**Hand-over after customer visit: octocopter cinelifter frame**

The customer is a parts house supplying small builders of film drones. The builders fit their own motors, electronics, battery and camera, so they want a bare eight-motor frame that takes common parts, and they want spares. Expect 200 frames a year. Works cost should stay under €330 a frame, with no more than €3,000 of tooling.

**Rotors**
- 490 mm between motor axes on the diagonal.
- 254 mm propellers, at least 10 mm between neighbours.
- Motors up to 37 mm across, fixed by four M3 screws on a 19 mm circle. Each gives up to 22.5 N at 8,000 to 16,000 rpm.

**Film camera**
- Up to 4 kg and 105 mm wide, on 1/4-20 screws, between the propellers. Manoeuvres reach 3 g.
- Tilt set by hand, at least 35° up and 15° down, holding against 5 N m.
- With a 4 kg camera, no more than a fifth of the vibration at rotor speed may reach it.

**What else the builder fits**
- Controller boards with M3 holes on 30.5 and 20 mm squares, stacked up to 18 mm high.
- A pilot's camera 19 mm wide at the nose, with a clear view, able to tilt up.
- A battery 50 mm high, held by 30 mm straps.

**Size, mass and use**
- Frame no heavier than 1.25 kg.
- Assembled without propellers or the builder's other parts, it must go into a case 520 x 410 x 150 mm inside, at any camera tilt.
- It stands on its own feet.
- Outdoor film sets: dust and dew but no rain, 0 to 40 °C.
- Crashes happen. A broken arm must be changed with hand tools, without disturbing the camera mount.

**Design reasoning**

**Design decisions**

**1. Two loads size the frame.** A 4 kg camera at 3 g presses with 4 × 9.81 × 3 = 118 N. Two motors at one corner lift with 2 × 22.5 = 45 N. Crash loads are unknown, so arms are spares.

**2. Eight rotors share four corners.** Eight propellers in a flat ring, 10 mm apart, need a radius of 132 / sin 22.5° = 345 mm. That is 690 mm across, against 490 allowed. I stack them in pairs, one motor up and one down, and accept that the lower propeller works in disturbed air.

**3. The camera's width sets the X.** A square X leaves 346 − 254 = 92 mm between left and right propellers, too little for a 105 mm camera. With the diagonal at 33.3° from the cross axis, motors sit at x ±204.8 and y ±134.5. That leaves 155 mm for the camera and its mount, and front and rear propellers clear by 15 mm. At 32° that gap would fall to 6 mm.

**4. Each arm is also a leg.** A straight arm at body height would need a separate leg to keep the lower propeller off the ground. I cut a Z on edge from 14 mm sheet: motor tip at 76 to 91 mm, a knee, a foot on the floor and a tongue into the body. Between knee and tongue the leg is about 16 mm deep at its narrowest. There 45 N × 139 mm over 14 × 16² / 6 mm³ gives about 10 MPa. The price is a gap of only about 4 mm between the lower propeller and the leg.

**5. The arm root has no bolt holes.** A 3.2 mm hole down the tongue would remove 23% of its width where the arm is held. Instead, a key on each edge enters the body plate on that side, and two M3 screws beside the tongue squeeze the plates onto it. The tongue is 20.08 mm deep between 20 mm standoffs, so the clamp always reaches it. Its bearing lands are 36 mm apart, so full thrust loads the outer one with about 45 × 197 / 36 = 246 N. Two screws at 0.5 N m clamp with about 1,700 N.

**6. Motors go on at the bench.** Two 3 mm plates lie in recesses above and below the arm tip. Four screws straddle the arm and a fifth holds the outer brace. All run into press nuts in the lower plate, so one key from above works them. The motor's screws fall over the arm, so grooves 3.9 mm deep in its flanks clear their heads and leave a 6.2 mm web. An outer brace ties the mounts on each side. An inner brace joins the knees with hooked tenons, each held down by a spring pin.

**7. The battery rides on the tail.** Slung underneath, a 50 mm pack would raise the 129 mm frame to at least 129 − 12 + 50 = 167 mm, too tall for the case. The 20 mm bay between the body plates holds the boards. The bottom plate stops short of the nose, and the top plate has a 20 mm notch there, so the pilot's camera sees out and can tilt up.

**8. The film camera floats on gel.** Only the deck, camera mount and camera need isolating. At each of four points a 26 N/mm bush lies under the deck and a 17 N/mm ring above it. A sleeve squeezes them by 1.1 and 1.7 mm, about 29 N each, so with the camera level neither goes slack at 3 g up or down. Total stiffness is 4 × 43 = 172 N/mm, which puts the 4 kg camera and about 0.2 kg of deck and mount at 32 Hz. The slowest rotor turns at 133 Hz. At 3 g, with the camera level, the front gel sinks about 118 × 0.64 / (2 × 43) = 0.9 mm. A cap wider than the deck's hole keeps the deck captive if gel tears.

**9. The camera plate tilts about either end.** A central pivot would have to stand 30 mm higher for 35° of tilt, and lift the camera with it. A rear pivot alone would drive the front 27 mm down at 15°, into the deck. So the plate rises about its rear screws to look up, and about its front screws to look down. Curved slots in four stanchions give 40° and 20°. An M4 screw clamps each corner. At 1,500 N and a friction of 0.2, counting one face, the front pair holds 2 × 300 × 0.104 = 62 N m.

**10. Flat carbon sheet is chosen for both mass and cost.** The routed pieces are T700 carbon and epoxy, 50 GPa. Aluminium of the same outlines would weigh about 1.7 times as much and break the mass limit. Moulded arms could be lighter, but their moulds would use up the tooling money. Routing needs only programs and a spoil board. In return, inside corners need round reliefs and the shapes stay flat.

**Making**

- Arms: 14 mm sheet, grooved from both sides, turned over on pins in the tie holes.
- Body plates, deck, stanchions and inner braces: 4 mm sheet. Motor plates and camera plate: 3 mm. Outer braces: 6 mm. Damper caps: 1.5 mm.
- Pivot blocks: milled 6061-T6. Damper sleeves: turned brass.
- Bought: gel, standoffs, press nuts, plain nuts, washers, spacers, spring pins and 72 stainless screws.

**Assembly, wiring and service**

1. Screw the standoffs to the bottom plate, the two rearmost through the spacers that form the tail rests.
2. Clamp the motor plates to each arm, with reusable threadlocker on the screws. Slide two arms onto each inner brace, lift them into its hooks and drive the pins. Add the outer brace.
3. Lower both sides into the bottom plate. Fit the top plate and the root screws.
4. Stand sleeves and bushes on the top plate.
5. Build the deck with its stanchions and camera plate. Lower it on, then add rings, caps and screws.
6. The builder ties six motor wires along each arm through its two 2.5 mm holes. Battery leads pass the tail openings.
7. To change an arm, take 20 screws, the two tail spacers and the bottom plate off from below. The side drops out and the camera mount stays. Undo the broken arm's five mount screws; a punch frees the brace pin.

**Check against the brief**

- 490 mm diagonal: met. Propeller gap: met, 15 mm.
- Motor pattern: met, four 3.2 mm holes on a 19 mm circle. Motor size: met; the mount's screw heads leave 38 mm.
- Thrust: met on paper, about 10 MPa in the leg against the sheet's 600 MPa in bending.
- Camera width: met, 118 mm between the stanchions and 155 between propellers. 1/4-20 screws: met, two slots 6.5 mm wide for 6.35 mm screws.
- 4 kg at 3 g: to be tested. Gel and deck together should use about 2.2 of the 4 mm free under the stanchions.
- Tilt: met, 40° up and 20° down. Holding 5 N m: met by calculation, 62 N m.
- Vibration: to be tested. The ideal figure is 1 / ((133/32)² − 1), about 6%. A 1 kg camera would float at about 60 Hz and get about a quarter.
- Boards: met, both patterns and 20 mm of height. Pilot's camera: met for width, 20 mm notch; view and tilt are to be tested with the builder's holder on the two nose standoffs. Battery straps: met, 33 mm slots. Battery height: met, the tail is open above its 50 mm.
- Mass: to be tested. The program's estimate is 1.1 kg, but the drawn volumes come to about 1.2 kg, close to the limit; weigh the first frame.
- Case: met, 467 x 368 x 129 mm.
- Own feet: met. They stand only 75 mm behind the centre, and the straps hold the battery's middle about 148 mm behind it, so without a camera a heavy one could drop the tail to the ground. Under each of the two rearmost standoffs, 206 mm back, a 10 mm spacer and its 1.65 mm screw head therefore form a rest that ends 0.35 mm off the floor. The weight always falls ahead of these rests. They add about 2 g to a frame already near its limit. Arm change: met, though the boards come down with the bottom plate.
- Dust, dew and temperature: to be tested. Zinc-plated nuts in carbon can corrode when damp, so the press nuts, brace spacers and spring pins are stainless, like the screws. The pivot blocks are still bare aluminium against carbon, which dew also corrodes; they must be anodised, and that isn't in the model yet. Stainless threads can seize, so the mount screws too get threadlocker, a reusable one, and no grease.
- Works cost and tooling: not costed. Flat routed sheet, no moulds and bought hardware serve them, but sheet, routing, hardware and labour must be priced against €330 and €3,000 before release.
- Weak spots: the 4 mm propeller gap at the legs, and the 2.75 mm rims beside the tilt slots. Both stay open until I have worked out how far arm and propeller bend towards each other in manoeuvres, and the stress in the rims at 3 g. If either falls short, the leg must move inwards or the rims grow.

design.py (build123d, millimetres) builds the pieces and their assembly, and ends with product, the parts list, where each made piece names the folder of its shop programs. Its other words: bodies: what moves as one, the first standing still; joins: how the copies of a body hold; joints: a tree, each at 0 in the pose drawn; after: joints that move first; holds_by: the pair that keeps a setting, or hand, or load; flexible: thin and springy; stops: copies that meet at the end of a range; order: each copy with the way it comes from, and how far; show: about six seconds of the product at work; bends: pressed aside as the other moves; carries: the load of its use; yearly: how many are made in a year; spec: the ratings, loads, sizes and flows of such a product; drives: what moves each axis; tools: tool points with their payload.

FILE: design.py
"""Coaxial eight-motor cinelifter frame, 490 mm, sold bare. X across, Y to the tail, Z up from the feet."""
import math

from build123d import *


# Every routed piece is ordered in this sheet, and its sections are sized for it
CARBON_GRADE = "T700 carbon and epoxy, 3K twill faces, 0/90/45/-45 core, 50 GPa and 600 MPa in bending"
CARBON = "phenolic laminate"  # the shop's nearest name for that sheet, for cutting data only and no substitute
SHEET = 4  # body plates, deck, stanchions and inner braces
THIN_SHEET = 3  # motor plates and camera plate
PLAY = 0.3  # of a routed key or tenon in its mortise
ARM_PLAY = 0.4  # across an arm, whose sheet varies by 0.2
LEAD_IN = 0.4
EDGE = 0.3  # chamfers of the metal pieces
RELIEF_R = 1.2  # inside corners of the plates, for a 2 mm cutter
ARM_RELIEF_R = 1.7  # inside corners of the arms, for a 3 mm cutter
RELIEF_BITE = 0.1  # a relief goes this far past its corner
M3, M4 = 3, 4
M3_PITCH, M4_PITCH = 0.5, 0.7
M3_CLEAR, M4_CLEAR = 3.2, 4.5
PRESS_NUT_HOLE = 4.2  # takes the knurled shank of a KFS2-M3 broaching nut
TIE_HOLE = 2

# Layout
DIAGONAL = 490
DIAGONAL_ANGLE = 33.3  # from the cross axis
MOTOR_X = DIAGONAL / 2 * math.cos(math.radians(DIAGONAL_ANGLE))
MOTOR_Y = DIAGONAL / 2 * math.sin(math.radians(DIAGONAL_ANGLE))
ARM_ANGLE = 29
SIDES = (1, -1)
CORNERS = [(1, -1), (1, 1), (-1, -1), (-1, 1)]

# Heights
BOTTOM_Z = 12
BAY = 20
BAY_Z = BOTTOM_Z + SHEET
TOP_Z = BAY_Z + BAY
ROOF_Z = TOP_Z + SHEET
DECK_GAP = 6
DECK_Z = ROOF_Z + DECK_GAP
DECK_TOP = DECK_Z + SHEET

# Arm: X along it from the motor axis, Y the height above the floor. A corner is (X, Y, radius), here and below.
ARM_T = 14
TIP_Z, TIP_DEPTH = 76, 15
TIP_TOP = TIP_Z + TIP_DEPTH
SEAT_HALF, LIP = 24.5, 1.5  # recess for a motor plate, and the lip beyond it
HEAD_GROOVE = (7.4, 3.9, 3)  # wide, deep, radius: down each flank, for an ISO 4762 M3 head and washer from each motor
BACK_BEND = (-105, TIP_TOP, 700)
KNEE = (-145, 95, 2)
PINCH = 0.04  # each land of the tongue stands this far over the standoffs, so that the plates always squeeze it
LAND_LOW, LAND_HIGH = BAY_Z - PINCH, TOP_Z + PINCH
THROAT = (-147.5, LAND_HIGH, 10.5)
ARMPIT = (-128.5, 70, 14)
BELLY_BEND = (-52, TIP_Z, 600)
SHIN = (-133, 28, 70)
TOE, HEEL = (-121, 0, 1), (-126, 0, 1)
INSTEP = (-137, LAND_LOW, 20)
KEY_OUTER, KEY_INNER = -166, -190
TONGUE_END = -202
ARM_TIE_HOLES = [(-69, 81), (-125, 80)]
ARM_TIE_D = 2.5

# Motor plate
MOTOR_PCD, MOTOR_BORE = 19, 8  # four M3 on a 19 mm circle, the seat of 28xx and 31xx outrunners
CLAMP_X, CLAMP_Y = 20, 9  # a broaching nut keeps 4.4 from the notch, and clears a motor of 37.3
BRACE_SCREW_Y = -26
PLATE_END, PLATE_EDGE, PLATE_CORNER_R = SEAT_HALF + LIP, 14.5, 4.5
SCALLOP_PITCH, SCALLOP_DEPTH, SCALLOP_R = 14, 1.8, 10
PLATE_SHOULDER = (PLATE_END, -15, 7)
PLATE_FLANK = (11, -23, 25)
PLATE_POINT = (0, -33, 6)

# Braces
OUTER_BRACE_W, OUTER_BRACE_T, OUTER_BRACE_BOSS_R = 8, 6, 5
OUTER_BRACE_EYE_R = 4.5  # round a broaching spacer
SPACER_L, SPACER_SEAT = TIP_DEPTH - 2 * THIN_SHEET - OUTER_BRACE_T, 2  # its height, and the depth of its seat in the brace
INNER_BRACE_Z, INNER_BRACE_X, INNER_BRACE_W = 85, 110.5, 5.5
INNER_BRACE_R, INNER_BRACE_BOSS_R, INNER_BRACE_SWEEP = 84, 4.7, 26
BLEND_R = 3
TENON_AT, TENON_W, TENON_END, TENON_SHOULDER_W = -135.5, 8.5, 15.5, 12
TENON_HOLE, NECK_HOLE = 11.5, -14  # tie holes, across the arm from its middle
HALVING = 1  # a recess under each tenon drops over the floor of its mortise
PIN_D, PIN_L, PIN_WALL, PIN_SLOT = 2.5, 12, 0.5, 0.3  # ISO 8752, 2.8 to 2.9 when free: over the tenon, it keeps the halving down

# Body plates
BODY_HALF, TAIL_HALF, NOSE_HALF = 70.5, 34.7, 40
NOSE_Y, TAIL_Y = -140, 210
CHEEK, FRONT_LOBE = (NOSE_HALF, -92, 15), (62, -78, 10)
CHIN = (22, -124, 6)  # front corners of the bottom plate
HAUNCH, TAIL_ROOT = (45, 4), (101, 10)  # X and radius, Y and radius
ROOT_EDGE = -158  # along the arm: a bridge of 7 closes each mortise
LOBE_X, LOBE_Y, LOBE_R = 60, 84.5, 9
NOTCH_HALF, NOTCH_Y = 10, -124  # a 19 mm pilot's camera tilts up into it
ROOT_SCREW_SIDE = 12  # a broaching nut keeps 4.4 from the mortise's edge
TAIL_POST_X = 30.5
NOSE_POST = (15, -113)  # the builder's printed holder for that camera slips over these and reaches under the notch
WAIST_POST, CHEEK_POST, TAIL_POST_Y = (65.5, 32), (35.5, -84), (206, 148)
POSTS = [*[(TAIL_POST_X, y) for y in TAIL_POST_Y], WAIST_POST, (WAIST_POST[0], -WAIST_POST[1]), CHEEK_POST, NOSE_POST]
RESTS = POSTS[:1]  # the rearmost standoffs stand on rests, so that a heavy battery cannot tip the frame
STRAP_SLOT, STRAP_SLOT_Y = (33, 3.5), (126, 169)
TAIL_HOLE_D, TAIL_HOLE_Y, TAIL_RIB = 43, (179.5, 148), 6
STACK_Y, STACK_PATTERNS = (-70, 0, 70), (30.5, 20)  # M3 squares of controller boards

# Dampers
DAMPERS = [(31.5, -132), (51, 76)]
GEL_D, GEL_RING_D, GEL_RING_H = 16.5, 14.5, 4
GEL_NECK_D, GEL_NECK_L = 10, 3
# A firm bush of 26 N/mm and a soft ring of 17 N/mm press on the deck with 29 N each. The payload sinks the nose 0.3, and 0.8 at 3 g; it floats at 32 Hz.
GEL_BUSH_GRADE, GEL_RING_GRADE = "25 Shore A, 1 MPa", "20 Shore A, 0.7 MPa"
GEL_BUSH_SQUEEZE, GEL_RING_SQUEEZE = 1.1, 1.7  # each more than the float that unloads it, so that neither goes slack
GEL_BUSH_FREE, GEL_RING_FREE = DECK_GAP + GEL_BUSH_SQUEEZE, GEL_RING_H + GEL_RING_SQUEEZE
GEL_BUSH_Z, GEL_RING_Z = ROOF_Z - 1, DECK_TOP - GEL_RING_SQUEEZE / 2  # both are drawn free, into what they press on
SLEEVE_D, SLEEVE_L = 6, DECK_GAP + SHEET + GEL_RING_H
CAP_D, CAP_T = 17.5, 1.5
FLOAT = (-1.5, 1)  # travel of the deck in its gel, which the payload uses up at over 5 g

# Deck
DECK_HALF, DECK_LOBE_R = 59, 9
DECK_NOSE_Y, DECK_CORNER_Y, DECK_FORK_Y, DECK_FORK_R, DECK_TAPER_Y = -122.5, -115, 11, 22, 35
WINDOW, WINDOW_R, WINDOW_PITCH, WINDOW_MID_Y = (40, 31), 4, (49, 42), -76  # two rows: between the rear feet the deck is whole
FOOT_NUT_X = 54.5  # the screw stands two pitches past its nut
NUT_POCKET_L, NUT_GRIP, NUT_RELIEF_R = 3, 0.08, 0.55  # the pocket is tight on the nut's flats
FOOT_SLOT_W, FOOT_TIP_ROOM = M3 + PLAY, 0.7

# Camera mount: X of a stanchion is the frame's Y
PIVOT_Y, PIVOT_Z, PIVOT_PITCH = -4.5, 57, 104
TILT, TILT_MAX, DIP_MAX = 25, 40, 20
SLOT_RIM = 5  # from a slot's centre line to the stanchion's edge
TONGUE_Z, HOOK_L = 44, 4  # foot of the stanchions, 1.8 clear of the top plate at 3 g, and its hooks under the deck's ears
FRONT_FOOT_Y, FRONT_TONGUE_W, FRONT_HEEL_Y, FRONT_WAIST = -94, 21, -79, (-86, 88)
FRONT_HOLES = [(-94.5, 76, 8), (-94, 63, 10)]
REAR_FOOT_Y, REAR_TONGUE_W, REAR_TOE_Y, REAR_HEEL_Y = PIVOT_Y, 14, -16, 8
CAMERA_HALF_L, CAMERA_WAIST_X, CAMERA_WAIST_Y = 51.5, 49, 42
CAMERA_FLAT_X, CAMERA_FLAT_Y = 42, 28  # where the straight edges at each corner end
CAMERA_HOLES = [(35.3, 29.3, 19), (33, 0, 19), (16.7, 16.5, 12)]
CAMERA_SLOT, CAMERA_SLOT_Y = (32, 6.5), 18.3  # for 1/4-20 camera screws
BLOCK_W, BLOCK_H = 9, 9
BLOCK_L = 20  # from the pivot to the inner end
BLOCK_SCREWS = (6, 16)  # from the pivot
COUNTERSINK_D = 6.8  # ISO 10642 M3

# Bought parts
POST_D = 6
REST_L = 10  # the head of its screw ends 0.35 off the floor
WASHER_D, WASHER_BORE, WASHER_T = 9, 4.3, 0.8  # ISO 7089 M4
BUTTON_HEADS = {M3: (5.7, 1.65, 2), M4: (7.6, 2.2, 2.5)}  # ISO 7380: across, high, key
NUT_FLATS, NUT_T = 5.5, 2.4  # ISO 4032 M3
PRESS_NUT_D, PRESS_NUT_T = 5.56, 1.5
PRESS_NUT_SHANK_D, PRESS_NUT_SHANK_L = 4.25, 1.5  # a straight knurl, 4.68 over its crests, that cuts its own seat
POST_SCREW_L, ROOT_SCREW_L, MOUNT_SCREW_L, DAMPER_SCREW_L = 10, 30, 18, 22
FOOT_SCREW_L, CLAMP_SCREW_L, BLOCK_SCREW_L = 12, 12, 10
REST_SCREW_L = REST_L + POST_SCREW_L
ON_FLOOR = (Align.CENTER, Align.CENTER, Align.MIN)
HANGING = (Align.CENTER, Align.CENTER, Align.MAX)


def polar(centre, radius, angle):
    return centre[0] + radius * math.cos(math.radians(angle)), centre[1] + radius * math.sin(math.radians(angle))


def on_arm(along, across, corner=(1, 1)):
    """Plan position of a point beside an arm; across counts away from the braces."""
    x, y = polar(polar((MOTOR_X, MOTOR_Y), along, ARM_ANGLE), across, ARM_ANGLE + 90)
    return x * corner[0], y * corner[1]


def both_sides(points):
    return [(side * x, y) for x, y in points for side in SIDES]


def mirrored(half):
    """The corners of a whole outline from those right of its centre line."""
    return half + [(-c[0], *c[1:]) for c in reversed(half) if c[0]]


def outline(corners):
    """A face through corners (x, y) or (x, y, radius)."""
    with BuildSketch(mode=Mode.PRIVATE) as face:
        with BuildLine():
            FilletPolyline([c[:2] for c in corners], radius=[c[2] if len(c) > 2 else 0 for c in corners], close=True)
        make_face()
    return face.sketch


def reliefs(corners, radius):
    """Centres of the round reliefs that clear inside corners (x, y, direction of the open side)."""
    return [polar((x, y), radius - RELIEF_BITE, way) for x, y, way in corners]


def mouths(face, centres):
    """The edges of the openings in a face that lie about these centres."""
    return [edge for wire in face.inner_wires() if any(math.dist(tuple(wire.bounding_box().center())[:2], at) < 1 for at in centres) for edge in wire.edges()]


KEY_MID = (KEY_OUTER + KEY_INNER) / 2
MORTISES = [on_arm(KEY_MID, 0, corner) for corner in CORNERS]
ROOT_SCREWS = [on_arm(KEY_MID, side * ROOT_SCREW_SIDE, corner) for corner in CORNERS for side in SIDES]
OUTER_BRACE_X, OUTER_BRACE_Y = on_arm(0, BRACE_SCREW_Y)
MOTOR_PLATE_SCREWS = [(sx * CLAMP_X, sy * CLAMP_Y) for sx, sy in CORNERS] + [(0, BRACE_SCREW_Y)]
HEAD_GROOVE_X = [side * MOTOR_PCD / 2 * math.cos(math.radians(45)) for side in SIDES]
KNEE_MORTISE = (TENON_W + PLAY, SHEET + PLAY)
KNEE_MORTISE_Z = INNER_BRACE_Z + HALVING + KNEE_MORTISE[1] / 2
PIN_Z = INNER_BRACE_Z + SHEET + PIN_D / 2
KNEE_HOLES = [(TENON_AT, PIN_Z), *reliefs([(TENON_AT + sx * KNEE_MORTISE[0] / 2, KNEE_MORTISE_Z + sy * KNEE_MORTISE[1] / 2, math.degrees(math.atan2(-sy, -sx)))
                                           for sx, sy in CORNERS], PIN_D / 2)]
BLOCK_X = DECK_HALF - BLOCK_W / 2
CAMERA_SCREWS = [(sx * BLOCK_X, sy * (PIVOT_PITCH / 2 - at)) for sx, sy in CORNERS for at in BLOCK_SCREWS]
FEET = [(FRONT_FOOT_Y, FRONT_TONGUE_W), (REAR_FOOT_Y, REAR_TONGUE_W)]
FOOT_NUTS = [(FOOT_NUT_X, y) for y, _ in FEET]
FOOT_SLOT_END = DECK_HALF + SHEET - FOOT_SCREW_L - FOOT_TIP_ROOM
FOOT_SCREW_Z = DECK_Z + SHEET / 2
REAR_PIVOT = (PIVOT_Y, PIVOT_Z)
FRONT_PIVOT = polar(REAR_PIVOT, PIVOT_PITCH, 180 - TILT)
FRONT_PIVOT_DOWN = polar(REAR_PIVOT, PIVOT_PITCH, 180)


def arm_plan():
    """Motor tip, knee with the inner brace's mortise, landing leg, and a keyed tongue that fills the bay."""
    seat_low, seat_high, tip = TIP_Z + THIN_SHEET, TIP_TOP - THIN_SHEET, SEAT_HALF + LIP
    with BuildSketch(mode=Mode.PRIVATE) as plan:
        add(outline([
            (tip, TIP_Z, 0.8), (tip, TIP_TOP, 0.8), (SEAT_HALF, TIP_TOP, LEAD_IN), (SEAT_HALF, seat_high),
            (-SEAT_HALF, seat_high), (-SEAT_HALF, TIP_TOP, LEAD_IN), BACK_BEND, KNEE, THROAT,
            (KEY_OUTER, LAND_HIGH), (KEY_OUTER, ROOF_Z, LEAD_IN), (KEY_INNER, ROOF_Z, LEAD_IN), (KEY_INNER, LAND_HIGH),
            (TONGUE_END, LAND_HIGH, 1), (TONGUE_END, LAND_LOW, 1),
            (KEY_INNER, LAND_LOW), (KEY_INNER, BOTTOM_Z, LEAD_IN), (KEY_OUTER, BOTTOM_Z, LEAD_IN), (KEY_OUTER, LAND_LOW),
            INSTEP, HEEL, TOE, SHIN, ARMPIT, BELLY_BEND,
            (-SEAT_HALF, TIP_Z, LEAD_IN), (-SEAT_HALF, seat_low), (SEAT_HALF, seat_low), (SEAT_HALF, TIP_Z, LEAD_IN)]))
        with Locations(reliefs([
                (SEAT_HALF, seat_high, 155), (-SEAT_HALF, seat_high, 25), (SEAT_HALF, seat_low, 205), (-SEAT_HALF, seat_low, 335),
                (KEY_OUTER, LAND_HIGH, 45), (KEY_INNER, LAND_HIGH, 135), (KEY_OUTER, LAND_LOW, 315), (KEY_INNER, LAND_LOW, 225)], ARM_RELIEF_R)):
            Circle(ARM_RELIEF_R, mode=Mode.SUBTRACT)
        with Locations((TENON_AT, KNEE_MORTISE_Z)):
            RectangleRounded(*KNEE_MORTISE, ARM_RELIEF_R, mode=Mode.SUBTRACT)
    return plan.sketch


def make_arm():
    """Stands on edge. Drilled holes clear the mortise's corners and seat the spring pin in its roof."""
    wide, deep, radius = HEAD_GROOVE
    with BuildPart() as arm:
        extrude(arm_plan(), amount=ARM_T, dir=(0, 0, 1))
        with Locations(ARM_TIE_HOLES):
            Hole(ARM_TIE_D / 2)
        with Locations(KNEE_HOLES):
            Hole(PIN_D / 2)
        with BuildSketch(Plane.XZ.offset(-TIP_TOP)):
            with Locations([(x, z) for x in HEAD_GROOVE_X for z in (0, ARM_T)]):
                RectangleRounded(wide, 2 * deep, radius)
        extrude(amount=TIP_DEPTH, mode=Mode.SUBTRACT)
    return arm.part


def motor_plate_plan():
    """A plate takes its motor on the bench, then lies in a recess of the arm tip; a notch in each end keys it to the shoulder and the lip."""
    seat, notch = SEAT_HALF - PLAY / 2, (ARM_T + ARM_PLAY) / 2 + RELIEF_R
    trough = PLATE_EDGE - SCALLOP_DEPTH
    with BuildSketch(mode=Mode.PRIVATE) as plan:
        add(outline(mirrored([
            PLATE_POINT, PLATE_FLANK, PLATE_SHOULDER,
            (PLATE_END, -notch, 0.3), (seat, -notch, RELIEF_R), (seat, notch, RELIEF_R), (PLATE_END, notch, 0.3),
            (PLATE_END, PLATE_EDGE + 0.5, PLATE_CORNER_R), (SCALLOP_PITCH, trough, SCALLOP_R),
            (SCALLOP_PITCH / 2, PLATE_EDGE, SCALLOP_R), (0, trough, SCALLOP_R)])))
        Circle(MOTOR_BORE / 2, mode=Mode.SUBTRACT)
        with PolarLocations(MOTOR_PCD / 2, 4, start_angle=45):
            Circle(M3_CLEAR / 2, mode=Mode.SUBTRACT)
    return plan.sketch


def make_motor_plate():
    with BuildPart() as plate:
        extrude(motor_plate_plan(), amount=THIN_SHEET, dir=(0, 0, 1))
        with Locations(MOTOR_PLATE_SCREWS):
            Hole(M3_CLEAR / 2)
    return plate.part


def make_lower_motor_plate():
    """Carries five press nuts, so that one key from above opens and closes the mount."""
    with BuildPart() as plate:
        extrude(motor_plate_plan(), amount=THIN_SHEET, dir=(0, 0, 1))
        with Locations(MOTOR_PLATE_SCREWS):
            Hole(PRESS_NUT_HOLE / 2)
    return plate.part


def make_outer_brace():
    """Ties the two motor mounts of a side. With a spacer pressed into each eye it fills the gap between their plates."""
    with BuildPart() as brace:
        with BuildSketch() as plan:
            Rectangle(OUTER_BRACE_W, 2 * OUTER_BRACE_Y)
            Circle(OUTER_BRACE_BOSS_R)
            with Locations([(0, side * OUTER_BRACE_Y) for side in SIDES]):
                Circle(OUTER_BRACE_EYE_R)
            fillet(plan.vertices().filter_by(lambda v: math.isclose(abs(v.X), OUTER_BRACE_W / 2, abs_tol=0.01)), BLEND_R)
        extrude(amount=OUTER_BRACE_T)
        with Locations([(0, side * OUTER_BRACE_Y, OUTER_BRACE_T) for side in SIDES]):
            CounterBoreHole(M3_CLEAR / 2, PRESS_NUT_HOLE / 2, SPACER_SEAT)
    return brace.part


def halvings():
    """The recesses under the inner brace's tenons, from its shoulders to just past the arms."""
    with BuildSketch(mode=Mode.PRIVATE) as plan:
        with Locations([Location(on_arm(TENON_AT, PLAY / 2, (1, side)), side * ARM_ANGLE) for side in SIDES]):
            RectangleRounded(TENON_SHOULDER_W, ARM_T + PLAY, RELIEF_R)
    return plan.sketch


def make_inner_brace():
    """Bows from knee to knee on the right. Each tenon passes through its arm and hooks on it, for pull as well as push."""
    def beside(half, across):
        return on_arm(TENON_AT + half, across)

    face, neck, shoulder = -ARM_T / 2, TENON_W / 2, TENON_SHOULDER_W / 2
    centre = (INNER_BRACE_X - INNER_BRACE_R, 0)
    outer, inner = INNER_BRACE_R + INNER_BRACE_W / 2, INNER_BRACE_R - INNER_BRACE_W / 2
    with BuildPart() as brace:
        with BuildSketch() as plan:
            with BuildLine():
                bow = CenterArc(centre, outer, 0, INNER_BRACE_SWEEP)
                TangentArc(bow @ 1, beside(shoulder, face), tangent=bow % 1)
                FilletPolyline(beside(shoulder, face), beside(neck, face), beside(neck, TENON_END), beside(-neck, TENON_END),
                               beside(-neck, face), beside(-shoulder, face), radius=[0, 2, 2, 0])
                bow = CenterArc(centre, inner, 0, INNER_BRACE_SWEEP)
                TangentArc(bow @ 1, beside(-shoulder, face), tangent=bow % 1)
                mirror(about=Plane.XZ)
            make_face()
            with Locations((INNER_BRACE_X, 0)):
                Circle(INNER_BRACE_BOSS_R)
            fillet(plan.vertices().filter_by_position(Axis.Y, -INNER_BRACE_BOSS_R, INNER_BRACE_BOSS_R).filter_by(lambda v: abs(v.Y) > 1), BLEND_R)
            roots = [(*beside(neck, face), ARM_ANGLE + 70), (*beside(-neck, face), ARM_ANGLE + 110)]
            with Locations([(x, side * y) for x, y in reliefs(roots, RELIEF_R) for side in SIDES]):
                Circle(RELIEF_R, mode=Mode.SUBTRACT)
        extrude(amount=SHEET)
        with Locations((INNER_BRACE_X, 0), on_arm(TENON_AT, NECK_HOLE, (1, -1)), *[on_arm(TENON_AT, TENON_HOLE, (1, side)) for side in SIDES]):
            Hole(TIE_HOLE / 2)
        extrude(halvings(), amount=HALVING, mode=Mode.SUBTRACT)
    return brace.part


def make_left_inner_brace():
    with BuildPart() as brace:
        add(make_inner_brace())
        mirror(about=Plane.YZ, mode=Mode.REPLACE)
    return brace.part


def body_plan(nose, round_y, crescent_y):
    """What both body plates share: outline behind the nose, mortises, strap slots, and a round and a crescent opening in the tail."""
    def root_edge(x):
        edge_x, edge_y = on_arm(ROOT_EDGE, 0)
        return edge_y - (x - edge_x) / math.tan(math.radians(ARM_ANGLE))

    with BuildSketch(mode=Mode.PRIVATE) as plan:
        add(outline(mirrored(nose + [
            CHEEK, FRONT_LOBE, (FRONT_LOBE[0], -root_edge(FRONT_LOBE[0]), 10), (BODY_HALF, -root_edge(BODY_HALF), 6),
            (BODY_HALF, root_edge(BODY_HALF), 6), (LOBE_X, root_edge(LOBE_X), 10), (LOBE_X, LOBE_Y, LOBE_R), (HAUNCH[0], LOBE_Y, HAUNCH[1]),
            (TAIL_HALF, *TAIL_ROOT), (TAIL_HALF, TAIL_Y, 4)])))
        length, width = KEY_OUTER - KEY_INNER + PLAY, ARM_T + ARM_PLAY
        with Locations([Location(at, sx * sy * ARM_ANGLE) for at, (sx, sy) in zip(MORTISES, CORNERS)]):
            Rectangle(length, width, mode=Mode.SUBTRACT)
            with Locations(reliefs([(sx * length / 2, sy * width / 2, math.degrees(math.atan2(-sy, -sx))) for sx, sy in CORNERS], RELIEF_R)):
                Circle(RELIEF_R, mode=Mode.SUBTRACT)
        with Locations(both_sides([(TAIL_POST_X, y) for y in STRAP_SLOT_Y])):
            SlotOverall(*STRAP_SLOT, rotation=90, mode=Mode.SUBTRACT)
        with Locations((0, round_y)):
            Circle(TAIL_HOLE_D / 2, mode=Mode.SUBTRACT)
        with BuildSketch(mode=Mode.SUBTRACT) as crescent:
            with Locations((0, crescent_y)):
                Circle(TAIL_HOLE_D / 2)
            with Locations((0, round_y)):
                Circle(TAIL_HOLE_D / 2 + TAIL_RIB, mode=Mode.SUBTRACT)
            fillet(crescent.vertices().group_by(Axis.Y)[-1 if round_y > crescent_y else 0], 1.6)
    return plan.sketch


def make_top_plate():
    """Carries the dampers and, behind them, the battery."""
    with BuildPart() as plate:
        extrude(body_plan([(NOTCH_HALF, NOTCH_Y, 2), (NOTCH_HALF, NOSE_Y, 4), (NOSE_HALF, NOSE_Y, LOBE_R)], *TAIL_HOLE_Y), amount=SHEET)
        chamfer(mouths(plate.faces().sort_by(Axis.Z)[0], MORTISES), LEAD_IN)
        with Locations(both_sides(POSTS)):
            Hole(M3_CLEAR / 2)
        with Locations(ROOT_SCREWS + both_sides(DAMPERS)):  # the dampers' press nuts lie underneath
            Hole(PRESS_NUT_HOLE / 2)
    return plate.part


def make_bottom_plate():
    """Floor of the electronics bay; it ends short of the nose, clear of the pilot's view."""
    with BuildPart() as plate:
        extrude(body_plan([CHIN], *reversed(TAIL_HOLE_Y)), amount=SHEET)
        chamfer(mouths(plate.faces().sort_by(Axis.Z)[-1], MORTISES), LEAD_IN)
        with Locations(both_sides(POSTS) + ROOT_SCREWS):
            Hole(M3_CLEAR / 2)
        for pattern in STACK_PATTERNS:
            with Locations([(0, y) for y in STACK_Y]), GridLocations(pattern, pattern, 2, 2):
                Hole(M3_CLEAR / 2)
    return plate.part


def deck_plan():
    """The deck with its windows and damper bores, and an ear either side of each stanchion's tongue."""
    (front_x, front_y), (rear_x, rear_y) = DAMPERS
    r, ear = DECK_LOBE_R, DECK_HALF + SHEET
    gaps = [(y - (width + PLAY) / 2, y + (width + PLAY) / 2) for y, width in FEET]
    notch = [[(ear, a, LEAD_IN), (DECK_HALF, a), (DECK_HALF, b), (ear, b, LEAD_IN)] for a, b in gaps]
    with BuildSketch(mode=Mode.PRIVATE) as plan:
        add(outline(mirrored([
            (front_x - r, DECK_NOSE_Y, 3), (front_x - r, front_y - r, r - 0.1), (front_x + r, front_y - r, r - 0.1), (front_x + r, DECK_NOSE_Y - 0.5, 5),
            (ear, DECK_CORNER_Y, 5), *notch[0], (ear, FRONT_HEEL_Y, 1), (DECK_HALF, FRONT_HEEL_Y, 2),
            (DECK_HALF, REAR_TOE_Y, 2), (ear, REAR_TOE_Y, 1), *notch[1], (ear, DECK_TAPER_Y, 50),
            (rear_x + r - 0.3, rear_y + r, r - 1), (rear_x - r, rear_y + r, r - 0.5), (rear_x - r, DECK_FORK_Y, DECK_FORK_R)])))
        with Locations(both_sides(reliefs([(DECK_HALF, y, way) for gap in gaps for y, way in zip(gap, (45, 315))], RELIEF_R))):
            Circle(RELIEF_R, mode=Mode.SUBTRACT)
        with Locations((0, WINDOW_MID_Y)), GridLocations(*WINDOW_PITCH, 2, 2):
            RectangleRounded(*WINDOW, WINDOW_R, mode=Mode.SUBTRACT)
        with Locations(both_sides(DAMPERS)):
            Circle(GEL_NECK_D / 2, mode=Mode.SUBTRACT)
    return plan.sketch


def nut_slots():
    """T-slots that take the stanchions' screws, and grip their nuts so that these neither turn nor drop out."""
    with BuildSketch(mode=Mode.PRIVATE) as slots:
        for x, y in FOOT_NUTS:
            with Locations((FOOT_SLOT_END, y)):
                RectangleRounded(DECK_HALF + SHEET / 2 - FOOT_SLOT_END, FOOT_SLOT_W, NUT_RELIEF_R, align=(Align.MIN, Align.CENTER))
            with Locations((x - NUT_POCKET_L / 2, y)):
                RectangleRounded(NUT_POCKET_L, NUT_FLATS - NUT_GRIP, NUT_RELIEF_R)
            with Locations((x - NUT_RELIEF_R, y)):
                SlotCenterToCenter(NUT_FLATS, 2 * NUT_RELIEF_R, rotation=90)
        mirror(about=Plane.YZ)
    return slots.sketch


def make_deck():
    with BuildPart() as deck:
        extrude(deck_plan(), amount=SHEET)
        extrude(nut_slots(), amount=SHEET, mode=Mode.SUBTRACT)
        chamfer(mouths(deck.faces().sort_by(Axis.Z)[0], both_sides(DAMPERS)), LEAD_IN)
    return deck.part


def stanchion_foot(y, width):
    """Corners of the tongue that slides between the deck's ears and hooks under them, from front to rear."""
    half = [(width / 2 + HOOK_L, TONGUE_Z, 1), (width / 2 + HOOK_L, DECK_Z - PLAY, LEAD_IN), (width / 2, DECK_Z - PLAY, 0), (width / 2, DECK_TOP, 0)]
    return [(y - run, z, r) for run, z, r in reversed(half)] + [(y + run, z, r) for run, z, r in half]


def foot_reliefs(foot):
    return reliefs([(*foot[n][:2], way) for n, way in ((0, 225), (1, 135), (-2, 45), (-1, 315))], RELIEF_R)


def make_front_stanchion():
    """Its slot is an arc about the rear clamp screws."""
    rim = PIVOT_PITCH + SLOT_RIM
    top = polar(REAR_PIVOT, PIVOT_PITCH, 180 - TILT_MAX)
    toe_angle = 180 + math.degrees(math.asin((PIVOT_Z - DECK_TOP) / rim))
    foot = stanchion_foot(*FEET[0])
    with BuildPart() as stanchion:
        with BuildSketch():
            with BuildLine():
                front = CenterArc(REAR_PIVOT, rim, 180 - TILT_MAX, toe_angle - 180 + TILT_MAX)
                FilletPolyline(front @ 1, *[c[:2] for c in foot], (FRONT_HEEL_Y, DECK_TOP), radius=[c[2] for c in foot])
                crown = CenterArc(top, SLOT_RIM, -20, 200 - TILT_MAX)
                ThreePointArc((FRONT_HEEL_Y, DECK_TOP), FRONT_WAIST, crown @ 0)
            make_face()
            with BuildLine(mode=Mode.PRIVATE):
                track = CenterArc(REAR_PIVOT, PIVOT_PITCH, 180 - TILT_MAX, TILT_MAX)
            SlotArc(track, M4_CLEAR, mode=Mode.SUBTRACT)
            with Locations(foot_reliefs(foot)):
                Circle(RELIEF_R, mode=Mode.SUBTRACT)
            for y, z, d in FRONT_HOLES:
                with Locations((y, z)):
                    Circle(d / 2, mode=Mode.SUBTRACT)
        extrude(amount=SHEET)
        with Locations((FRONT_FOOT_Y, FOOT_SCREW_Z)):
            Hole(M3_CLEAR / 2)
    return stanchion.part


def make_rear_stanchion():
    """Its slot is an arc about the front clamp screws at the foot of theirs, for negative tilt."""
    top = polar(FRONT_PIVOT_DOWN, PIVOT_PITCH, DIP_MAX)
    foot = stanchion_foot(*FEET[1])
    with BuildPart() as stanchion:
        with BuildSketch():
            with BuildLine():
                crown = CenterArc(top, SLOT_RIM, 25, 155)
                FilletPolyline(crown @ 1, (REAR_TOE_Y, DECK_TOP), *[c[:2] for c in foot], (REAR_HEEL_Y, DECK_TOP), radius=[0] + [c[2] for c in foot])
                TangentArc(crown @ 0, (REAR_HEEL_Y, DECK_TOP), tangent=-(crown % 0))
            make_face()
            with BuildLine(mode=Mode.PRIVATE):
                track = CenterArc(FRONT_PIVOT_DOWN, PIVOT_PITCH, 0, DIP_MAX)
            SlotArc(track, M4_CLEAR, mode=Mode.SUBTRACT)
            with Locations(foot_reliefs(foot)):
                Circle(RELIEF_R, mode=Mode.SUBTRACT)
        extrude(amount=SHEET)
        with Locations((REAR_FOOT_Y, FOOT_SCREW_Z)):
            Hole(M3_CLEAR / 2)
    return stanchion.part


def make_camera_plate():
    half = DECK_HALF - PLAY / 2
    quarter = [(CAMERA_FLAT_X, CAMERA_HALF_L, 60), (half, CAMERA_HALF_L, 3), (half, CAMERA_FLAT_Y, 30)]
    with BuildPart() as plate:
        with BuildSketch():
            add(outline(mirrored([(0, -CAMERA_WAIST_Y, 90), *[(x, -y, r) for x, y, r in quarter], (CAMERA_WAIST_X, 0, 40),
                                  *reversed(quarter), (0, CAMERA_WAIST_Y, 90)])))
            for x, y, d in CAMERA_HOLES:
                with Locations(list({(sx * x, sy * y) for sx, sy in CORNERS})):
                    Circle(d / 2, mode=Mode.SUBTRACT)
            with Locations([(0, side * CAMERA_SLOT_Y) for side in SIDES]):
                SlotOverall(*CAMERA_SLOT, rotation=90, mode=Mode.SUBTRACT)
        extrude(amount=THIN_SHEET)
        with Locations([(x, y, THIN_SHEET) for x, y in CAMERA_SCREWS]):
            CounterSinkHole(M3_CLEAR / 2, COUNTERSINK_D / 2, counter_sink_angle=90)
    return plate.part


def make_pivot_block():
    """Z is the pivot, tapped M4; two M3 threads along Y take the camera plate."""
    with BuildPart() as block:
        with BuildSketch() as side:
            Circle(BLOCK_H / 2)
            Rectangle(BLOCK_L, BLOCK_H, align=(Align.MIN, Align.CENTER))
            fillet(side.vertices().group_by(Axis.X)[-1], 1)
        extrude(amount=BLOCK_W / 2, both=True)
        Hole(M4 / 2)
        with Locations(Plane.XZ), Locations([(at, 0) for at in BLOCK_SCREWS]):
            Hole(M3 / 2)
        chamfer(block.edges().filter_by(GeomType.CIRCLE).filter_by(lambda edge: edge.is_closed), EDGE)
    return block.part


def make_damper_cap():
    with BuildPart() as cap:
        Cylinder(CAP_D / 2, CAP_T, align=ON_FLOOR)
        Hole(M3_CLEAR / 2)
    return cap.part


def make_damper_sleeve():
    """Its length sets the squeeze of the gel."""
    with BuildPart() as sleeve:
        Cylinder(SLEEVE_D / 2, SLEEVE_L, align=ON_FLOOR)
        chamfer(sleeve.edges().filter_by(GeomType.CIRCLE), EDGE)
        Hole(M3_CLEAR / 2)
    return sleeve.part


def make_gel_bush():
    """At its free height."""
    with BuildPart() as bush:
        Cylinder(GEL_D / 2, GEL_BUSH_FREE, align=ON_FLOOR)
        fillet(bush.edges().filter_by(GeomType.CIRCLE), 1)
        Cylinder(GEL_NECK_D / 2, GEL_BUSH_FREE + GEL_NECK_L, align=ON_FLOOR)
        chamfer(bush.edges().sort_by(Axis.Z)[-1], LEAD_IN)
        Hole(SLEEVE_D / 2)
    return bush.part


def make_gel_ring():
    """At its free height."""
    with BuildPart() as ring:
        Cylinder(GEL_RING_D / 2, GEL_RING_FREE, align=ON_FLOOR)
        fillet(ring.edges().filter_by(GeomType.CIRCLE), 1)
        Hole(SLEEVE_D / 2)
    return ring.part


def make_standoff():
    with BuildPart() as standoff:
        Cylinder(POST_D / 2, BAY, align=ON_FLOOR)
        chamfer(standoff.edges().filter_by(GeomType.CIRCLE), 0.2)
        Hole(M3 / 2)
    return standoff.part


def make_tail_rest():
    """A plain spacer between the bottom plate and the head of a longer standoff screw."""
    with BuildPart() as rest:
        Cylinder(POST_D / 2, REST_L, align=ON_FLOOR)
        chamfer(rest.edges().filter_by(GeomType.CIRCLE), 0.2)
        Hole(M3_CLEAR / 2)
    return rest.part


def make_brace_spacer():
    """A plain broaching spacer, with the knurled shank of the press nuts."""
    with BuildPart() as spacer:
        Cylinder(PRESS_NUT_D / 2, SPACER_L, align=ON_FLOOR)
        chamfer(spacer.edges().sort_by(Axis.Z)[-1], EDGE)
        Cylinder(PRESS_NUT_SHANK_D / 2, PRESS_NUT_SHANK_L, align=HANGING)
        Hole(M3_CLEAR / 2)
    return spacer.part


def make_brace_pin():
    """As fitted, with its slot to the side, so that it springs between roof and tenon."""
    with BuildPart() as pin:
        Cylinder(PIN_D / 2, PIN_L)
        chamfer(pin.edges().filter_by(GeomType.CIRCLE), PIN_WALL, PIN_WALL / 2)
        Hole(PIN_D / 2 - PIN_WALL)
        Box(PIN_D, PIN_SLOT, PIN_L, align=(Align.MIN, Align.CENTER, Align.CENTER), mode=Mode.SUBTRACT)
    return pin.part


def make_button_screw(d, length):
    across, high, key = BUTTON_HEADS[d]
    with BuildPart() as screw:
        with BuildSketch(Plane.XZ):
            with BuildLine():
                Polyline((0.4 * across / 2, high), (0, high), (0, -length), (0.38 * d, -length), (d / 2, 0.12 * d - length), (d / 2, 0), (across / 2, 0), (across / 2, 0.15 * high))
                RadiusArc((0.4 * across / 2, high), (across / 2, 0.15 * high), 0.6 * across)
            make_face()
        revolve(axis=Axis.Z)
        with BuildSketch(Plane.XY.offset(high)):
            RegularPolygon(key / 2, 6, major_radius=False)
        extrude(amount=-0.65 * high, mode=Mode.SUBTRACT)
    return screw.part


def make_countersunk_screw():
    """ISO 10642 M3."""
    with BuildPart() as screw:
        Cylinder(M3 / 2, BLOCK_SCREW_L, align=HANGING)
        chamfer(screw.edges().sort_by(Axis.Z)[0], 0.3)
        Cone(M3 / 2, 3.36, 1.86, align=HANGING)
        with BuildSketch():
            RegularPolygon(1, 6, major_radius=False)
        extrude(amount=-1.3, mode=Mode.SUBTRACT)
    return screw.part


def make_nut():
    """ISO 4032 M3."""
    with BuildPart() as nut:
        with BuildSketch():
            RegularPolygon(NUT_FLATS / 2, 6, major_radius=False)
        extrude(amount=NUT_T)
        with BuildSketch(Plane.XZ):
            Polygon((0, 0), (NUT_FLATS / 2, 0), (3.2, 0.35), (3.2, NUT_T - 0.35), (NUT_FLATS / 2, NUT_T), (0, NUT_T), align=None)
        revolve(axis=Axis.Z, mode=Mode.INTERSECT)
        Hole(M3 / 2)
    return nut.part


def make_washer():
    with BuildPart() as washer:
        Cylinder(WASHER_D / 2, WASHER_T, align=ON_FLOOR)
        Hole(WASHER_BORE / 2)
    return washer.part


def make_press_nut():
    """KFS2-M3. It sits on the far side of the plate, so that its screw draws it home."""
    with BuildPart() as nut:
        Cylinder(PRESS_NUT_D / 2, PRESS_NUT_T, align=ON_FLOOR)
        Cylinder(PRESS_NUT_SHANK_D / 2, PRESS_NUT_SHANK_L, align=HANGING)
        Hole(M3 / 2)
    return nut.part


def arm_place(corner):
    along = Vector(*on_arm(1, 0, corner)) - Vector(*on_arm(0, 0, corner))
    return Plane(on_arm(0, 0, corner), x_dir=along, z_dir=along.cross(Vector(0, 0, 1))).offset(-ARM_T / 2).location


def motor_plate_place(corner, z):
    sx, sy = corner
    return Pos(*on_arm(0, 0, corner), z) * Rot(0, 0, sx * sy * ARM_ANGLE + 90 - sy * 90)


def outward(side, x, y, z):
    """A place on the left or right whose Z points outward."""
    return Plane((side * x, y, z), x_dir=(0, 0, 1), z_dir=(side, 0, 0)).location

if __name__ == "__main__":
    arm, motor_plate, lower_motor_plate, outer_brace = make_arm(), make_motor_plate(), make_lower_motor_plate(), make_outer_brace()
    front_stanchion, rear_stanchion, block = make_front_stanchion(), make_rear_stanchion(), make_pivot_block()
    cap, sleeve, gel_bush, gel_ring = make_damper_cap(), make_damper_sleeve(), make_gel_bush(), make_gel_ring()
    standoff, tail_rest, spacer, pin = make_standoff(), make_tail_rest(), make_brace_spacer(), make_brace_pin()
    post_screw, root_screw, mount_screw, damper_screw, front_foot_screw, rear_foot_screw = (
        make_button_screw(M3, length) for length in (POST_SCREW_L, ROOT_SCREW_L, MOUNT_SCREW_L, DAMPER_SCREW_L, FOOT_SCREW_L, FOOT_SCREW_L))
    rest_screw, clamp_screw, block_screw = make_button_screw(M3, REST_SCREW_L), make_button_screw(M4, CLAMP_SCREW_L), make_countersunk_screw()
    nut, press_nut, washer = make_nut(), make_press_nut(), make_washer()

    flip = Rot(180, 0, 0)
    posts, rests, dampers = both_sides(POSTS), both_sides(RESTS), both_sides(DAMPERS)
    mount_screws = [on_arm(*at, corner) for corner in CORNERS for at in MOTOR_PLATE_SCREWS]
    stanchion_planes = [Plane.YZ.offset(DECK_HALF).location, Plane.YZ.offset(-DECK_HALF - SHEET).location]
    cradle = Pos(0, *REAR_PIVOT) * Rot(-TILT, 0, 0) * Pos(0, -PIVOT_PITCH / 2, 0)
    clamps = [outward(side, DECK_HALF + SHEET, *pivot) for pivot in (FRONT_PIVOT, REAR_PIVOT) for side in SIDES]
    brace_z = TIP_Z + THIN_SHEET

    assembly = Compound(children=[
        Pos(0, 0, BOTTOM_Z) * make_bottom_plate(),  # Bottom plate-1
        Pos(0, 0, TOP_Z) * make_top_plate(),  # Top plate-1
        *[arm_place(corner) * arm for corner in CORNERS],  # Arm
        Pos(0, 0, INNER_BRACE_Z) * make_inner_brace(),  # Inner brace-1
        Pos(0, 0, INNER_BRACE_Z) * make_left_inner_brace(),  # Left inner brace-1
        *[arm_place(corner) * Pos(TENON_AT, PIN_Z, ARM_T / 2) * pin for corner in CORNERS],  # Brace pin
        *[motor_plate_place(corner, TIP_TOP - THIN_SHEET) * motor_plate for corner in CORNERS],  # Motor plate
        *[motor_plate_place(corner, TIP_Z) * lower_motor_plate for corner in CORNERS],  # Lower motor plate
        *[Pos(side * OUTER_BRACE_X, 0, brace_z) * outer_brace for side in SIDES],  # Outer brace
        *[Pos(*on_arm(0, BRACE_SCREW_Y, corner), brace_z + OUTER_BRACE_T) * spacer for corner in CORNERS],  # Brace spacer
        *[Pos(*at, TIP_TOP) * mount_screw for at in mount_screws],  # Mount screw
        *[Pos(*at, TIP_Z) * flip * press_nut for at in mount_screws],  # Mount nut
        *[Pos(*at, BAY_Z) * standoff for at in posts],  # Standoff
        *[Pos(*at, BOTTOM_Z - REST_L) * tail_rest for at in rests],  # Tail rest
        *[Pos(*at, BOTTOM_Z - REST_L) * flip * rest_screw for at in rests],  # Rest screw
        *[Pos(*at, BOTTOM_Z) * flip * post_screw for at in posts[len(rests):]],  # Standoff screw
        *[Pos(*at, ROOF_Z) * post_screw for at in posts],  # Standoff screw
        *[Pos(*at, BOTTOM_Z) * flip * root_screw for at in ROOT_SCREWS],  # Root screw
        *[Pos(*at, ROOF_Z) * press_nut for at in ROOT_SCREWS],  # Press nut
        *[Pos(*at, TOP_Z) * flip * press_nut for at in dampers],  # Press nut
        *[Pos(*at, ROOF_Z) * sleeve for at in dampers],  # Damper sleeve
        *[Pos(*at, GEL_BUSH_Z) * gel_bush for at in dampers],  # Gel bush
        *[Pos(*at, GEL_RING_Z) * gel_ring for at in dampers],  # Gel ring
        *[Pos(*at, ROOF_Z + SLEEVE_L) * cap for at in dampers],  # Damper cap
        *[Pos(*at, ROOF_Z + SLEEVE_L + CAP_T) * damper_screw for at in dampers],  # Damper screw
        Pos(0, 0, DECK_Z) * make_deck(),  # Deck-1
        *[plane * front_stanchion for plane in stanchion_planes],  # Front stanchion
        *[plane * rear_stanchion for plane in stanchion_planes],  # Rear stanchion
        *[outward(side, DECK_HALF + SHEET, FRONT_FOOT_Y, FOOT_SCREW_Z) * front_foot_screw for side in SIDES],  # Front foot screw
        *[outward(side, DECK_HALF + SHEET, REAR_FOOT_Y, FOOT_SCREW_Z) * rear_foot_screw for side in SIDES],  # Rear foot screw
        *[outward(side, *at, FOOT_SCREW_Z) * flip * nut for at in FOOT_NUTS for side in SIDES],  # Foot nut
        cradle * Pos(0, 0, BLOCK_H / 2) * make_camera_plate(),  # Camera plate-1
        *[cradle * Pos(sx * BLOCK_X, sy * PIVOT_PITCH / 2) * Rot(0, 0, -sy * 90) * Rot(90, 0, 0) * block for sx, sy in CORNERS],  # Pivot block
        *[cradle * Pos(*at, BLOCK_H / 2 + THIN_SHEET) * block_screw for at in CAMERA_SCREWS],  # Block screw
        *[place * washer for place in clamps],  # Clamp washer
        *[place * Pos(0, 0, WASHER_T) * clamp_screw for place in clamps],  # Clamp screw
    ])


def copies(name, last, first=1):
    return [f"{name}-{n}" for n in range(first, last + 1)]


def put(names, way, travel):
    return {"put": names, "from": list(way), "travel": travel}


def routed(folder):
    return {"folder": folder, "material": CARBON, "finish": "#303234 plastic"}  # bare matt twill


def tenon_way(corner, run=1):
    """From the inner brace out through that arm."""
    return (*(round(a - b, 5) for a, b in zip(on_arm(0, run, corner), on_arm(0, 0, corner))), 0)


def mount(name, k):
    """The five screws or nuts of arm k's motor mount; the last holds the outer brace."""
    return copies(name, len(MOTOR_PLATE_SCREWS) * k, len(MOTOR_PLATE_SCREWS) * (k - 1) + 1)


def arm_steps(k):
    """The upper plate lies in its recess while the lower one is held up and screwed."""
    return [
        {"put": [f"Arm-{k}"]},
        put([f"Motor plate-{k}"], UP, 20),
        {"group": f"nut plate {k}", "steps": [{"put": [f"Lower motor plate-{k}"]}, put(mount("Mount nut", k), DOWN, 10)]},
        put([f"@nut plate {k}"], DOWN, 20),
        put(mount("Mount screw", k)[:-1], UP, 30)]


def side_steps(n):
    """Each arm slides onto its tenon, rises into the halving and is pinned; the outer brace then closes the side."""
    arms = (2 * n - 1, 2 * n)
    return [
        {"put": [INNER_BRACES[n - 1]]},
        *[step for k in arms for step in (
            {"group": f"arm {k}", "steps": arm_steps(k)},
            {"put": [f"@arm {k}"], "path": [[0, 0, -HALVING - PLAY / 2], list(tenon_way(CORNERS[k - 1], 30))]},
            put([f"Brace pin-{k}"], tenon_way(CORNERS[k - 1]), 25))],
        {"group": f"outer brace {n}", "steps": [{"put": [f"Outer brace-{n}"]}, put([f"Brace spacer-{k}" for k in arms], UP, 10)]},
        put([f"@outer brace {n}"], (SIDES[n - 1], 0, 0), 40),
        put([mount("Mount screw", k)[-1] for k in arms], UP, 30)]


UP, DOWN, RIGHT, LEFT = (0, 0, 1), (0, 0, -1), (1, 0, 0), (-1, 0, 0)
POST_COUNT, REST_COUNT = 2 * len(POSTS), 2 * len(RESTS)
ARMS, INNER_BRACES = range(1, len(CORNERS) + 1), ("Inner brace-1", "Left inner brace-1")
PRESS_NUT = {"bought": "stainless knurled broaching nut KFS2-M3 for laminate", "material": "stainless steel", "finish": "stainless steel", "grams": 0.3,
             "threads": [{"male": False, "d": M3, "pitch": M3_PITCH, "from": [0, 0, -PRESS_NUT_SHANK_L], "to": [0, 0, PRESS_NUT_T]}]}
CAMERA_UP = (0, math.sin(math.radians(TILT)), math.cos(math.radians(TILT)))
PAYLOAD_KG = 4
PAIR_THRUST = 45  # newtons from one coaxial pair: twice a quarter of a 9 kg aircraft, an estimate

# The frame is sold without motors, boards, wires, battery or printed holders, so it has no drives, rails or cables.
product = {
    "name": "Coaxial octocopter cinelifter frame, 490 mm",
    "yearly": 200,
    "pieces": {
        "Arm": routed("arm"),
        "Motor plate": routed("motor_plate"),
        "Lower motor plate": routed("lower_motor_plate"),
        "Outer brace": routed("outer_brace"),
        "Inner brace": routed("inner_brace"),
        "Left inner brace": routed("left_inner_brace"),
        "Top plate": routed("top_plate"),
        "Bottom plate": routed("bottom_plate"),
        "Deck": routed("deck"),
        "Front stanchion": routed("front_stanchion"),
        "Rear stanchion": routed("rear_stanchion"),
        "Camera plate": routed("camera_plate"),
        "Damper cap": routed("damper_cap"),
        "Pivot block": {"folder": "pivot_block", "material": "aluminium 6061-T6", "finish": "aluminium"},
        "Damper sleeve": {"folder": "damper_sleeve", "material": "brass C360", "finish": "brass"},
        "Gel bush": {"bought": f"silicone gel damper bush {GEL_D} x {GEL_BUSH_FREE:g}, neck {GEL_NECK_D} x {GEL_NECK_L}, bore {SLEEVE_D}, {GEL_BUSH_GRADE}, for 0.5 to 1.5 kg",
                     "material": "silicone", "finish": "#74879a plastic", "grams": 1.6},
        "Gel ring": {"bought": f"silicone gel damper ring {GEL_RING_D} x {GEL_RING_FREE:g}, bore {SLEEVE_D}, {GEL_RING_GRADE}",
                     "material": "silicone", "finish": "#74879a plastic", "grams": 0.8},
        "Standoff": {"bought": "aluminium round spacer M3 x 20, threaded, outside 6", "material": "aluminium", "finish": "black paint", "grams": 1.21,
                     "threads": [{"male": False, "d": M3, "pitch": M3_PITCH, "from": [0, 0, 0], "to": [0, 0, BAY]}]},
        "Tail rest": {"bought": f"aluminium round spacer M3 x {REST_L}, plain bore, outside {POST_D}", "material": "aluminium", "finish": "black paint", "grams": 0.55},
        "Brace spacer": {"bought": f"stainless knurled broaching spacer M3 x {SPACER_L}, plain bore, for laminate", "material": "stainless steel", "finish": "stainless steel", "grams": 0.45},
        "Brace pin": {"bought": f"slotted spring pin ISO 8752 {PIN_D} x {PIN_L}, heavy duty, stainless 1.4310", "material": "stainless steel", "finish": "stainless steel",
                      "grams": 0.27, "flexible": True},
        "Mount screw": {"bought": f"ISO7380 M3x{MOUNT_SCREW_L}", "finish": "stainless steel"},
        "Standoff screw": {"bought": f"ISO7380 M3x{POST_SCREW_L}", "finish": "stainless steel"},
        "Rest screw": {"bought": f"ISO7380 M3x{REST_SCREW_L}", "finish": "stainless steel"},
        "Root screw": {"bought": f"ISO7380 M3x{ROOT_SCREW_L}", "finish": "stainless steel"},
        "Damper screw": {"bought": f"ISO7380 M3x{DAMPER_SCREW_L}", "finish": "stainless steel"},
        "Front foot screw": {"bought": f"ISO7380 M3x{FOOT_SCREW_L}", "finish": "stainless steel"},
        "Rear foot screw": {"bought": f"ISO7380 M3x{FOOT_SCREW_L}", "finish": "stainless steel"},
        "Clamp screw": {"bought": f"ISO7380 M4x{CLAMP_SCREW_L}", "finish": "stainless steel"},
        "Block screw": {"bought": f"ISO10642 M3x{BLOCK_SCREW_L}", "finish": "stainless steel"},
        "Clamp washer": {"bought": "ISO7089 M4", "finish": "stainless steel"},
        "Foot nut": {"bought": "ISO4032 M3", "finish": "stainless steel"},
        "Mount nut": PRESS_NUT,
        "Press nut": PRESS_NUT,
    },
    "bodies": {
        "frame": ["Bottom plate-1"],
        "deck": ["Deck-1", *copies("Front stanchion", 2), *copies("Rear stanchion", 2), *copies("Front foot screw", 2), *copies("Rear foot screw", 2), *copies("Foot nut", 4)],
        "rear washers": copies("Clamp washer", 4, 3),
        "camera": ["Camera plate-1", *copies("Pivot block", 4), *copies("Block screw", 8), *copies("Clamp screw", 4), *copies("Clamp washer", 2)],
    },
    "joins": [
        *[[nut, "Top plate-1", "press"] for nut in copies("Press nut", 12)],
        *[[nut, f"Lower motor plate-{k}", "press"] for k in ARMS for nut in mount("Mount nut", k)],
        *[[f"Brace spacer-{k}", f"Outer brace-{(k + 1) // 2}", "press"] for k in ARMS],
        *[[f"Brace pin-{k}", f"Arm-{k}", "press"] for k in ARMS],
        *[[nut, "Deck-1", "press"] for nut in copies("Foot nut", 4)],
    ],
    "drives": [],
    "joints": [
        {"name": "float", "type": "slide", "on": "frame", "moves": "deck", "at": [*DAMPERS[0], DECK_Z], "axis": UP, "range": FLOAT, "holds_by": ["Gel bush-1", "Deck-1"]},
        # Negative tilt: the front screws stay at the foot of their slots, and the rear ones rise with their washers
        {"name": "dip", "type": "hinge", "on": "deck", "moves": "rear washers", "at": [0, *FRONT_PIVOT_DOWN], "axis": RIGHT, "range": [0, DIP_MAX],
         "after": {"tilt": -TILT}, "holds_by": ["Clamp washer-3", "Rear stanchion-1"]},
        # Positive tilt: the rear screws turn in their washers, and the front ones rise
        {"name": "tilt", "type": "hinge", "on": "rear washers", "moves": "camera", "at": [0, *REAR_PIVOT], "axis": LEFT, "range": [-TILT, TILT_MAX - TILT],
         "holds_by": ["Clamp washer-1", "Front stanchion-1"]},
    ],
    "stops": [
        {"joint": "tilt", "at": -TILT, "between": ["Clamp screw-1", "Front stanchion-1"]},
        {"joint": "tilt", "at": TILT_MAX - TILT, "between": ["Clamp screw-1", "Front stanchion-1"]},
        {"joint": "dip", "at": 0, "between": ["Clamp screw-3", "Rear stanchion-1"]},
        {"joint": "dip", "at": DIP_MAX, "between": ["Clamp screw-3", "Rear stanchion-1"]},
    ],
    "bends": [[gel, "Deck-1"] for gel in copies("Gel bush", 4) + copies("Gel ring", 4)],
    # M3 is tightened to 0.5 N m, the damper screws to 0.3, M4 to 1.5. Every thread gets threadlocker and no grease:
    # a reusable one on the clamp screws, and on the mount screws, which the builder opens to fit the motors. The foot nuts are pressed down to a gauge that centres them in the deck.
    "order": [
        {"put": ["Bottom plate-1"]},
        put(copies("Standoff", POST_COUNT), UP, 30),
        put(copies("Standoff screw", POST_COUNT - REST_COUNT), DOWN, 20),
        put(copies("Tail rest", REST_COUNT), DOWN, 20),
        put(copies("Rest screw", REST_COUNT), DOWN, 30),
        {"group": "right side", "steps": side_steps(1)},
        put(["@right side"], UP, 50),
        {"group": "left side", "steps": side_steps(2)},
        put(["@left side"], UP, 50),
        {"group": "roof", "steps": [{"put": ["Top plate-1"]}, put(copies("Press nut", 8), UP, 10), put(copies("Press nut", 12, 9), DOWN, 10)]},
        put(["@roof"], UP, 70),
        put(copies("Standoff screw", 2 * POST_COUNT - REST_COUNT, POST_COUNT - REST_COUNT + 1), UP, 20),
        put(copies("Root screw", 8), DOWN, 40),
        put(copies("Damper sleeve", 4), UP, 20),
        put(copies("Gel bush", 4), UP, 20),
        {"group": "deck", "steps": [
            {"put": ["Deck-1"]},
            put(copies("Foot nut", 4), UP, 15),
            put(["Front stanchion-1", "Rear stanchion-1"], RIGHT, 10),
            put(["Front foot screw-1", "Rear foot screw-1"], RIGHT, 20),
            put(["Front stanchion-2", "Rear stanchion-2"], LEFT, 10),
            put(["Front foot screw-2", "Rear foot screw-2"], LEFT, 20)]},
        {"group": "camera mount", "steps": [
            {"put": ["@deck"]},
            {"group": "cradle", "steps": [{"put": copies("Pivot block", 4)}, put(["Camera plate-1"], CAMERA_UP, 20), put(copies("Block screw", 8), CAMERA_UP, 20)]},
            put(["@cradle"], UP, 60),
            put(["Clamp washer-1", "Clamp washer-3"], RIGHT, 10),
            put(["Clamp screw-1", "Clamp screw-3"], RIGHT, 20),
            put(["Clamp washer-2", "Clamp washer-4"], LEFT, 10),
            put(["Clamp screw-2", "Clamp screw-4"], LEFT, 20)]},
        put(["@camera mount"], UP, 70),
        put(copies("Gel ring", 4), UP, 20),
        put(copies("Damper cap", 4), UP, 20),
        put(copies("Damper screw", 4), UP, 30),
    ],
    "show": [
        {"move": {"tilt": TILT_MAX - TILT}, "seconds": 0.8},
        {"move": {"tilt": -TILT}, "seconds": 1.5},
        {"move": {"dip": DIP_MAX}, "seconds": 1},
        {"move": {"dip": 0}, "seconds": 0.8},
        {"move": {"tilt": 0}, "seconds": 1},
        {"move": {"float": FLOAT[0]}, "seconds": 0.3},
        {"move": {"float": FLOAT[1]}, "seconds": 0.3},
        {"move": {"float": 0}, "seconds": 0.3},
    ],
    "tools": [{"on": "Camera plate-1", "at": [0, *polar(polar(REAR_PIVOT, PIVOT_PITCH / 2, 180 - TILT), BLOCK_H / 2 + THIN_SHEET, 90 - TILT)], "payload_kg": PAYLOAD_KG}],
    "carries": [{"on": ["Camera plate-1"], "newtons": PAYLOAD_KG * 9.81}],
    "spec": {
        "grams": 1100,
        "mates": [["Motor plate-1", f"PCD {MOTOR_PCD}"], ["Lower motor plate-1", f"PCD {MOTOR_PCD}"], ["Bottom plate-1", f"holes {STACK_PATTERNS[0]}"]],
        "loads": [
            {"on": "Camera plate-1", "newtons": round(3 * PAYLOAD_KG * 9.81), "way": DOWN},  # full payload at 3 g
            {"on": "Motor plate-1", "newtons": PAIR_THRUST, "way": UP},
            {"joint": "tilt", "newton_metres": 5},
        ],
    },
}
